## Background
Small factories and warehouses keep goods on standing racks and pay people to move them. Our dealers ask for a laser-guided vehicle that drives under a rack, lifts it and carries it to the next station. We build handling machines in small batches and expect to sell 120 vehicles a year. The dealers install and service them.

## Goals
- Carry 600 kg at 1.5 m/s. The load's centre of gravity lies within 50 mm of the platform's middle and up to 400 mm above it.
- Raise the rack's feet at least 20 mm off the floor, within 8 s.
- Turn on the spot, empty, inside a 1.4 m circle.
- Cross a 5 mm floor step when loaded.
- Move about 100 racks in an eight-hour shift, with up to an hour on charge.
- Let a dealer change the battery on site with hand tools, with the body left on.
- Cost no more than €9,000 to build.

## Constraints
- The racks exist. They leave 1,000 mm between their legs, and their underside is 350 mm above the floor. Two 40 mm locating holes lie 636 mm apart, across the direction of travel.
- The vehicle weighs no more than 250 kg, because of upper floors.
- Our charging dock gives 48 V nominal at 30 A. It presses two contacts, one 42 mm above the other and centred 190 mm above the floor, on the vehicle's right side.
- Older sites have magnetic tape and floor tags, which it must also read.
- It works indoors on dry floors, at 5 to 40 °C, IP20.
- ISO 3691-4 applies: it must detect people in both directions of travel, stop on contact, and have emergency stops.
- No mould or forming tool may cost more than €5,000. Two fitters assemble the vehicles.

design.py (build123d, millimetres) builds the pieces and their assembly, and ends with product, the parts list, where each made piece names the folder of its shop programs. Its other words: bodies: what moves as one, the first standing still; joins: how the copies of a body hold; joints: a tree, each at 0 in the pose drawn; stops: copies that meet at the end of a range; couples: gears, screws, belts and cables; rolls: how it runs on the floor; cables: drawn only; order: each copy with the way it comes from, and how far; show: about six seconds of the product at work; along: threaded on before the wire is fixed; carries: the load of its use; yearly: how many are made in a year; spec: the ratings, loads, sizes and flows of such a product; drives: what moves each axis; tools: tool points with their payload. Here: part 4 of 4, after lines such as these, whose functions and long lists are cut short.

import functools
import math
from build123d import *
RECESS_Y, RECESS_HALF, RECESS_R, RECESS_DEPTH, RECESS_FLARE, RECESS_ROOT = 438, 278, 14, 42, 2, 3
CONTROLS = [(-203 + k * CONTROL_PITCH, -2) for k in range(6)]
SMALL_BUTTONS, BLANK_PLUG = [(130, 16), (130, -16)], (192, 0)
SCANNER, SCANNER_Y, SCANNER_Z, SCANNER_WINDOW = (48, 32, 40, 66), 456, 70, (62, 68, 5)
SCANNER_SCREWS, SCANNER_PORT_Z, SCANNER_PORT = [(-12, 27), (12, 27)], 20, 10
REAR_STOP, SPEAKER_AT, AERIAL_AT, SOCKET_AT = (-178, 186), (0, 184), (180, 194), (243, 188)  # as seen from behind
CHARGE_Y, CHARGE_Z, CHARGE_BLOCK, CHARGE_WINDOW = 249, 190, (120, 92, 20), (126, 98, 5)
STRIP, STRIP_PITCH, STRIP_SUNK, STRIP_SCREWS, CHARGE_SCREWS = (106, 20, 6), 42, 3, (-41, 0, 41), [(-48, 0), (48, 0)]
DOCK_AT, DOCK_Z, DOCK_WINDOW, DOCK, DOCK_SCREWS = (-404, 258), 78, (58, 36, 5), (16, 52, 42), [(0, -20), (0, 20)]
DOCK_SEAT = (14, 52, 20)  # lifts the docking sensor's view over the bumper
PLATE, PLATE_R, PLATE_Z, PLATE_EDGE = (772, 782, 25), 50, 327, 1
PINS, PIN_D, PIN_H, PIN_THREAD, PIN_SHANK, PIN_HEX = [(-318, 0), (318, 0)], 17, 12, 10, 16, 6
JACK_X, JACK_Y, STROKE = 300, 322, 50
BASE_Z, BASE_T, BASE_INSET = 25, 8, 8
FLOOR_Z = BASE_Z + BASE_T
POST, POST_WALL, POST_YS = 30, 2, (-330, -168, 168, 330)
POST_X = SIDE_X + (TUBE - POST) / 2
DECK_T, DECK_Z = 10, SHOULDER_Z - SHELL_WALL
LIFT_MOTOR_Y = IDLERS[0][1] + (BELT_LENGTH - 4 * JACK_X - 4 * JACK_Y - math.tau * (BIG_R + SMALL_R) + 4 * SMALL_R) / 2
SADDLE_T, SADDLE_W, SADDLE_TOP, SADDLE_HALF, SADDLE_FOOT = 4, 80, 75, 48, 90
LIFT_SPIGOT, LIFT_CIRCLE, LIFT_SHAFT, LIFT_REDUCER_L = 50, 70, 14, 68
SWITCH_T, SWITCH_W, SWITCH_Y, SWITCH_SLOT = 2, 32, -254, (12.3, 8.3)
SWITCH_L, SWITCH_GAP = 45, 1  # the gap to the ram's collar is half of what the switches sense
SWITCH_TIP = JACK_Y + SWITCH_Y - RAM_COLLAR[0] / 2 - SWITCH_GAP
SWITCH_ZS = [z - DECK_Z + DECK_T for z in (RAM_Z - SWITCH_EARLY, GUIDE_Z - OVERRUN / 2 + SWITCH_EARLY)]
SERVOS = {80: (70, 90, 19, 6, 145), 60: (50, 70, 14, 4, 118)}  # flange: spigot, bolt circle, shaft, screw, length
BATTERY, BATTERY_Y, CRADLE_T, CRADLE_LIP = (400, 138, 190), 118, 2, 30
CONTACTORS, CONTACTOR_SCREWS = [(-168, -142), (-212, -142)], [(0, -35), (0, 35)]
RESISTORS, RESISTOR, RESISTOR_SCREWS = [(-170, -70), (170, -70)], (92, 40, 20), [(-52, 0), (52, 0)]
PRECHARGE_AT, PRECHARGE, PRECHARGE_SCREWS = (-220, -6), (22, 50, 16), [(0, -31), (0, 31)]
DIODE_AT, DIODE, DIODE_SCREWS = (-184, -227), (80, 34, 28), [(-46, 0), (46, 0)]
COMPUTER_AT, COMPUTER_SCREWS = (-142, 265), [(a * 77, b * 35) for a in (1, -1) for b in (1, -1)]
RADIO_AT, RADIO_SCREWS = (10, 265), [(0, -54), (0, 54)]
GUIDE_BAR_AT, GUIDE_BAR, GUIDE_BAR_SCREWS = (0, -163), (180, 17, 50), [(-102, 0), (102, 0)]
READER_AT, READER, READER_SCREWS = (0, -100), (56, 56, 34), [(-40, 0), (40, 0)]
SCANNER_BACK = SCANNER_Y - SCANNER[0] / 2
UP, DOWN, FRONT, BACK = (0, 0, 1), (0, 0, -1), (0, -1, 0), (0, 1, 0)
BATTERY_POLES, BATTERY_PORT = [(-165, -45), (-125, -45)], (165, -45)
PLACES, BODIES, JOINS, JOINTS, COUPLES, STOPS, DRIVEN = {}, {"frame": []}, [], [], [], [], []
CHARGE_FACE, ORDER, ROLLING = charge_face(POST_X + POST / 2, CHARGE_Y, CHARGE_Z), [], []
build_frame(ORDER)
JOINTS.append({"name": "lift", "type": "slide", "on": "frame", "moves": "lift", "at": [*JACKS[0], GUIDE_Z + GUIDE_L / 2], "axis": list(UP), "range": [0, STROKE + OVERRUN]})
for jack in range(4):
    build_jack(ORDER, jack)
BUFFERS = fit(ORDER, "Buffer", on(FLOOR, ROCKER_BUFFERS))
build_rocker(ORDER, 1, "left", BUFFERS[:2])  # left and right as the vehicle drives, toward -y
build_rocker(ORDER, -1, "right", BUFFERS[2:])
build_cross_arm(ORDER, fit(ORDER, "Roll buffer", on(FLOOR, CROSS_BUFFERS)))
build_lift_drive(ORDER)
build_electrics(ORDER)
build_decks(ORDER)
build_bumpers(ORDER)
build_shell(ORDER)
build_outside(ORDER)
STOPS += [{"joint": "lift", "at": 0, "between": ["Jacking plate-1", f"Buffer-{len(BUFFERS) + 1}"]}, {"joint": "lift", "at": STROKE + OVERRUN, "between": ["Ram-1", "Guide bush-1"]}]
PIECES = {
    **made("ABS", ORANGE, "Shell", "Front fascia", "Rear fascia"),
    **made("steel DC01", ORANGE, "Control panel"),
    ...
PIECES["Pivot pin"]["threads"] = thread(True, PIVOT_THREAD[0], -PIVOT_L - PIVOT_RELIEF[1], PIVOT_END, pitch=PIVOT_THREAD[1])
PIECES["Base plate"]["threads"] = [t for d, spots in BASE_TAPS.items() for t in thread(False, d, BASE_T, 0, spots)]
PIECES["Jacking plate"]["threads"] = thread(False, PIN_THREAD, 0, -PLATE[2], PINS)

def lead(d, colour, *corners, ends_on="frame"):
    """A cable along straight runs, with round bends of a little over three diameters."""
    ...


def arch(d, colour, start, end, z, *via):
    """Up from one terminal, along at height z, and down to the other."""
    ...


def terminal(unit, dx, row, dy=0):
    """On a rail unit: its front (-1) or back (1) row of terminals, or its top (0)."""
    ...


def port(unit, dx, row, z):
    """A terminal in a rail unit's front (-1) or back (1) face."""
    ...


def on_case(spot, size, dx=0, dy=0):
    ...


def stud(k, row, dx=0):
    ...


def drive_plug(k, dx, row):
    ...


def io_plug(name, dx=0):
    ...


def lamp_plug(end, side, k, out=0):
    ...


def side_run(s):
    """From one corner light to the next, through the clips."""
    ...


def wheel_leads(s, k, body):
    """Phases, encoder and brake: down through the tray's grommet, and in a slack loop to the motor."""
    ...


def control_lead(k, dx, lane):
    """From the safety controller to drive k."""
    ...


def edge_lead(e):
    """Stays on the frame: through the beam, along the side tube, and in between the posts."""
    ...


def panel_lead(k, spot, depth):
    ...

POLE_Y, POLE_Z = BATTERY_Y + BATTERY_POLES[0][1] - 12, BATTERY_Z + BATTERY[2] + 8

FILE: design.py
STRIP_LUG = (12 - POST_X - POST / 2, CHARGE_Y + STRIP_SCREWS[0])
LIFT_PLUG_Y, LIFT_TOP, PORT_Z = LIFT_MOTOR_Y + 41, FLOOR_Z + SADDLE_TOP + LIFT_REDUCER_L + SERVOS[60][4], SCANNER_Z + SCANNER_PORT_Z
COMPUTER_X, COMPUTER_Y = COMPUTER_AT[0], COMPUTER_AT[1] + 53

# 48 V, battery (30 Ah, 60 A, 120 A peak): 63 A breaker, contactors 1 and 2 in series, distributor, three drives (20 A, 40 A peak; 16 and 6 mm2).
#   Contactor 1 closes a second before contactor 2, and the 22 ohm resistor across contactor 2 charges the drives with 2.5 A at most.
#   The key isolates the vehicle from outside: one pole switches the battery's output, the other the converter.
# Charging, 54.6 V: the strips (30 A) and the rear socket (20 A) each pass a blocking diode, then the 32 A fuse, to the breaker (6 mm2).
#   So neither is ever live from the battery, and either charger revives a flat vehicle.
# 24 V, converter (8 A, from the breaker through the 6.3 A control fuse), in two branches:
#   I/O board (3.15 A fuse), and from it computer, radio, safety controller, edge relay, scanners, sensors and lights (2.6 A);
#   4 A logic fuse, and from it the three brakes, the drives' logic and the contactors' coils (2.3 A).
# 3.3 V, regulator on the I/O board (0.5 A): its controller and CAN transceiver.
# Each motor: phases from its drive by the orange cable, encoder by the green one, and its brake from the brake relay by the blue one.
# Each drive: a yellow cable from the safety controller with 24 V for its logic, the stop command, two STO channels and the encoder's signals.
#   The wheels' drives each have a braking resistor. Drives, battery and floor sensors are on CAN.
# Safety controller, in: both stop buttons (harness socket), the edge relay (both bumpers), both scanners' field outputs, the mirror contacts,
#   and the reset, which the I/O board switches to 24 V.
#   Every stop is braked by the motors, at 1.3 m/s2. At rest, or after 1.3 s at the latest, STO falls and the brake relay lets the brakes close.
#   A stop button or bumper then opens both contactors too; a scanner leaves them closed. The drives' logic stays alive.
#   It selects each scanner's field by the encoders: 1.3 m ahead at 1.5 m/s, none behind, and a narrow 0.2 m under 0.3 m/s, to pass a rack's legs.
#   Above 0.3 m/s it also stops the vehicle when the wheels' speeds differ by more than 0.45 m/s, so that no bend tips it.
# Selector: automatic, hand, and brakes off, which feeds the wheels' brakes past their relay while STO is held, so that the vehicle can be pushed.
# Buttons, selector, limit switches and docking sensor are inputs of the I/O board; corner lights, speaker and the docking sensor's call are its outputs.
# The shell comes off with three plugs, all inboard of the posts: the harness socket, the aerial's at the radio and the rear socket's at the diodes.
CABLES = [
    # 48 V, along the -x side
    *[lead(8, colour, (x, POLE_Y, POLE_Z), (x, y, POLE_Z), (end[0], y - 60, POLE_Z), (*end[:2], POLE_Z), end) for colour, (x, _), y, end in
      zip(("red", "black"), BATTERY_POLES, (0, 20), (terminal("Main breaker", -9, 1), terminal("Main breaker", 9, 1)))],
    arch(8, "red", terminal("Main breaker", -9, -1), stud(0, -1), 256),
    arch(7, "red", stud(0, 1), stud(1, 1), 250),
    arch(8, "red", stud(1, -1), terminal("Power distributor", 15, -1), 282),
    arch(7, "black", terminal("Main breaker", 9, -1), terminal("Power distributor", 1, -1), 254),
    *[arch(9, "black", terminal("Power distributor", 16 * k - 25, 1), drive_plug(k, 26, 1), 253, *via) for k, via in enumerate(([], [], [(20, -76)]))],
    *[arch(3, "red", stud(1, row, -7), on_case(PRECHARGE_AT, PRECHARGE, dy=-18 * row), 246 - 6 * row, (-226 + 4 * row, -100)) for row in (1, -1)],
    *[arch(5, "white", on_case(spot, RESISTOR, 4 * s), drive_plug(1 + s, 34 * s, -1), 220) for s, spot in zip((-1, 1), RESISTORS)],
    # charging
    lead(7, "red", (*STRIP_LUG, CHARGE_Z + STRIP_PITCH / 2), (-276, STRIP_LUG[1], CHARGE_Z + STRIP_PITCH / 2), (-276, DIODE_AT[1], 216),
         (DIODE_AT[0] - 28, DIODE_AT[1], 216), on_case(DIODE_AT, DIODE, -28)),
    lead(7, "black", (*STRIP_LUG, CHARGE_Z - STRIP_PITCH / 2), (-256, STRIP_LUG[1], CHARGE_Z - STRIP_PITCH / 2), (-256, DIODE_AT[1], 180), (DIODE_AT[0] - DIODE[0] / 2, DIODE_AT[1], 180)),
    lead(7, "black", (-SOCKET_AT[0], RECESS_Y - 24, SOCKET_AT[1]), (-SOCKET_AT[0], 386, SOCKET_AT[1]), (-228, 380, 245), (-228, 220, 245), (-262, 150, 245), (-262, -210, 245),
         (*DIODE_AT, 245), on_case(DIODE_AT, DIODE)),
    arch(7, "red", on_case(DIODE_AT, DIODE, 28), terminal("Charge fuse", 0, -1), 238),
    arch(7, "red", terminal("Charge fuse", 0, 1), stud(0, -1, 8), 246),
    lead(7, "black", (DIODE_AT[0] + DIODE[0] / 2, DIODE_AT[1], 180), (-62, DIODE_AT[1], 190), port("Power distributor", -20, -1, 190)),
    # the converter and its fuses
    arch(3, "red", terminal("Main breaker", -1, -1), terminal("Control fuse", 0, -1), 268, (-80, -202), (-20, -202)),
    arch(3, "red", terminal("Control fuse", 0, 1), terminal("Converter", -14, 1), 270),
    arch(3, "black", terminal("Power distributor", 15, 0), terminal("Converter", -6, 1), 282),
    arch(3, "red", terminal("Converter", -6, -1), terminal("Logic fuse", 0, -1), 270),
    arch(3, "red", terminal("Logic fuse", 0, 1), terminal("Brake relay", 0, 0, 8), 276),
    arch(3, "black", terminal("Converter", 6, 0, -8), terminal("Brake relay", 0, 0, -8), 280),
    arch(3, "black", terminal("Harness socket", -24, 0), terminal("Converter", 0, 0), 298),
    arch(3, "black", terminal("Harness socket", -10, 1), (BATTERY_PORT[0] - 4, BATTERY_Y + BATTERY_PORT[1], POLE_Z + 6), 300),
    # motors
    *wheel_leads(1, 2, "left rocker"),
    *wheel_leads(-1, 0, "right rocker"),
    lead(7, "orange", (0, LIFT_PLUG_Y, LIFT_TOP - 65), (0, -218, LIFT_TOP - 65), (-15, -190, 230), (-15, -100, 230), (*drive_plug(1, -8, -1)[:2], 230), drive_plug(1, -8, -1)),
    lead(5, "green", (0, LIFT_PLUG_Y, LIFT_TOP - 10), (0, -212, LIFT_TOP - 10), (4, -190, 292), (*drive_plug(1, 10, -1)[:2], 292), drive_plug(1, 10, -1)),
    lead(4, "blue", (0, LIFT_PLUG_Y, LIFT_TOP - 35), (0, -218, LIFT_TOP - 35), (66, -218, LIFT_TOP - 35), (*terminal("Brake relay", 0, -1)[:2], LIFT_TOP - 35), terminal("Brake relay", 0, -1)),
    # the stop circuit
    *[control_lead(k, dx, lane) for k, (dx, lane) in enumerate(((6, -64), (34, -56), (10, -72)))],
    *[lead(4, "blue", port("Safety relay", 10 * k, -1, 171 + 6 * k), (110 + 10 * k, -215, 171 + 6 * k), (-100, -215, 171 + 6 * k), (-134, -198, 171 + 6 * k), (x, -198, 171 + 6 * k), (x, y - 29, 171 + 6 * k))
      for k, (x, y) in enumerate(CONTACTORS)],
    arch(5, "yellow", terminal("Brake relay", 0, 0, 18), terminal("Safety relay", -6, 0, 18), 294),
    arch(3, "blue", terminal("Harness socket", -20, 0, -16), terminal("Brake relay", 0, 0, -16), 292),
    arch(4, "yellow", terminal("Edge relay", 0, 0, 12), terminal("Safety relay", 14, 0, 12), 292),
    arch(5, "yellow", terminal("Harness socket", -20, 1), terminal("Safety relay", 26, 1), 280),
    *[edge_lead(e) for e in (-1, 1)],
    # 24 V and signals, along the +x side
    arch(6, "black", terminal("Converter", 12, 1), io_plug("supply"), 284, (224, -40), (224, 190)),
    lead(6, "grey", terminal("Safety relay", 0, 1), (*terminal("Safety relay", 0, 1)[:2], 292), (234, -60, 292), (234, 205, 236), (*io_plug("relay")[:2], 236), io_plug("relay")),
    arch(8, "grey", terminal("Harness socket", 4, 1), io_plug("shell"), 250, (244, -60), (244, 212)),
    arch(4, "violet", drive_plug(0, 0, 1), drive_plug(1, -30, 1), 224, (-105, 37)),
    arch(4, "violet", drive_plug(1, 0, 1), drive_plug(2, -30, 1), 224, (35, 37)),
    lead(4, "violet", drive_plug(2, 0, 1), (*drive_plug(2, 0, 1)[:2], 222), (170, 36, 222), (216, 38, 222), (216, 198, 222), (COMPUTER_X + 40, 194, 222), (COMPUTER_X + 40, 194, 180), (COMPUTER_X + 40, COMPUTER_AT[1] - 53, 180)),
    lead(6, "grey", io_plug("computer"), (*io_plug("computer")[:2], 205), (60, 345, 205), (COMPUTER_X + 56, 345, 186), (COMPUTER_X + 56, COMPUTER_Y, 186)),
    lead(4, "black", io_plug("radio", -3), (*io_plug("radio", -3)[:2], 216), (70, 280, 216), (70, 280, 174), (RADIO_AT[0] + 38, 280, 174)),
    lead(5, "blue", (RADIO_AT[0] - 38, RADIO_AT[1], 174), (COMPUTER_X + 70, RADIO_AT[1], 174)),
    arch(4, "violet", (BATTERY_PORT[0] + 3, BATTERY_Y + BATTERY_PORT[1], POLE_Z + 6), io_plug("battery"), 293),
    *[lead(3, "black", (JACK_X, SWITCH_Y + SWITCH_L - SWITCH_TIP, DECK_Z - DECK_T + z), (JACK_X, -200, DECK_Z - DECK_T + z), (254, -150, 200 + 6 * k), (254, 204, 200 + 6 * k),
           (*io_plug("switches", 2.5 - 5 * k)[:2], 200 + 6 * k), io_plug("switches", 2.5 - 5 * k)) for k, z in enumerate(SWITCH_ZS)],
    lead(4, "violet", (READER_AT[0], READER_AT[1], BASE_Z + READER[2]), (0, -108, 104), (0, GUIDE_BAR_AT[1], 104), (0, GUIDE_BAR_AT[1], BASE_Z + GUIDE_BAR[2])),
    lead(4, "violet", (70, GUIDE_BAR_AT[1], BASE_Z + GUIDE_BAR[2]), (70, GUIDE_BAR_AT[1], 120), (110, -160, 120), (249, -150, 120), (249, -130, 186), (249, 290, 186), (200, 322, 196), (*io_plug("floor")[:2], 196), io_plug("floor")),
    lead(3, "black", (*DOCK_AT, FLOOR_Z + DOCK_SEAT[2] + DOCK[2]), (*DOCK_AT, 120), (-250, DOCK_AT[1], 196), (-236, 340, 226), (150, 340, 226), (*io_plug("charger", 3)[:2], 226), io_plug("charger", 3)),
    # scanners: Ethernet to the computer; supply, field outputs and field selection to the safety controller
    lead(4, "blue", (-2, SCANNER_BACK, PORT_Z), (-2, 400, PORT_Z), (-20, 392, 140), (COMPUTER_X + 30, 360, 174), (COMPUTER_X + 30, COMPUTER_Y, 174)),
    lead(4, "yellow", (2, SCANNER_BACK, PORT_Z), (2, 402, PORT_Z), (30, 392, 146), (238, 350, 166), (246, 200, 170), (242, -30, 170), (240, -84, 190), (126, -84, 190), port("Safety relay", 16, 1, 190)),
    lead(4, "blue", (-2, -SCANNER_BACK, PORT_Z), (-2, -400, PORT_Z), (-20, -385, 140), (-236, -300, 165), (-246, -220, 170), (-246, 340, 178), (COMPUTER_X - 40, 340, 174), (COMPUTER_X - 40, COMPUTER_Y, 174)),
    lead(4, "yellow", (2, -SCANNER_BACK, PORT_Z), (2, -400, PORT_Z), (20, -385, 140), (134, -300, 195), port("Safety relay", 24, -1, 195)),
    # the shell's harness
    *[panel_lead(k, spot, 42) for k, spot in enumerate(CONTROLS)],
    *[panel_lead(6 + k, spot, 20) for k, spot in enumerate(SMALL_BUTTONS[::-1])],
    lead(4, "black", lamp_plug(0, 1, 0), lamp_plug(0, 1, 0, 22), (235, -388, 210), (232, -300, 258), (*terminal("Harness socket", 20, 0)[:2], 258), terminal("Harness socket", 20, 0)),
    lead(4, "black", lamp_plug(0, 1, 1), lamp_plug(0, 1, 1, 18), *side_run(1), lamp_plug(1, -1, 0, 18), lamp_plug(1, -1, 0)),
    lead(4, "black", lamp_plug(1, -1, 1), lamp_plug(1, -1, 1, 22), (270, 402, 246), (-270, 402, 246), lamp_plug(1, 1, 0, 22), lamp_plug(1, 1, 0)),
    lead(4, "black", lamp_plug(1, 1, 1), lamp_plug(1, 1, 1, 18), *side_run(-1), lamp_plug(0, -1, 0, 18), lamp_plug(0, -1, 0)),
    lead(4, "yellow", (-REAR_STOP[0], RECESS_Y - 42, REAR_STOP[1]), (-REAR_STOP[0], 365, REAR_STOP[1]), (240, 300, 264), (252, -100, 264), (*terminal("Harness socket", -4, 0)[:2], 264), terminal("Harness socket", -4, 0)),
    lead(3, "black", (0, RECESS_Y, SPEAKER_AT[1]), (0, 386, SPEAKER_AT[1]), (222, 320, 272), (258, 200, 272), (258, -100, 272), (*terminal("Harness socket", -16, 0)[:2], 272), terminal("Harness socket", -16, 0)),
    lead(3, "black", (-AERIAL_AT[0], RECESS_Y - 14, AERIAL_AT[1]), (-AERIAL_AT[0], 385, AERIAL_AT[1]), (RADIO_AT[0] - 28, 365, 172), (RADIO_AT[0] - 28, RADIO_AT[1] + 48, 172)),
]

PAYLOAD = 600
product = {
    "name": "Laser-guided jacking AGV",
    "yearly": 120,
    "pieces": PIECES,
    "bodies": BODIES,
    "joins": JOINS,
    "joints": JOINTS,
    "stops": STOPS,
    "couples": COUPLES,
    "drives": DRIVEN,
    "tools": [{"on": "Jacking plate-1", "at": [0, 0, PLATE_Z], "payload_kg": PAYLOAD}],
    "carries": [{"on": ["Jacking plate-1"], "newtons": round(PAYLOAD * 9.81)}],
    "rolls": {"along": list(FRONT), "wheels": ROLLING},  # it also steers and turns on the spot, by its two wheels' difference in speed
    "cables": CABLES,
    "order": ORDER,
    "show": [
        {"light": True, "seconds": 0.4},
        {"move": {"roll": 400}, "seconds": 1.4},
        {"move": {"lift": STROKE}, "seconds": 1.6},
        {"move": {"roll": 900}, "seconds": 1.6},
        {"move": {"lift": 0}, "seconds": 1.4},
    ],
    "spec": {"grams": 213000, "size": [864, 974, PLATE_Z + PIN_H], "volts": 48, "watts": 1900, "ip": 20, "run_hours": 8},
}
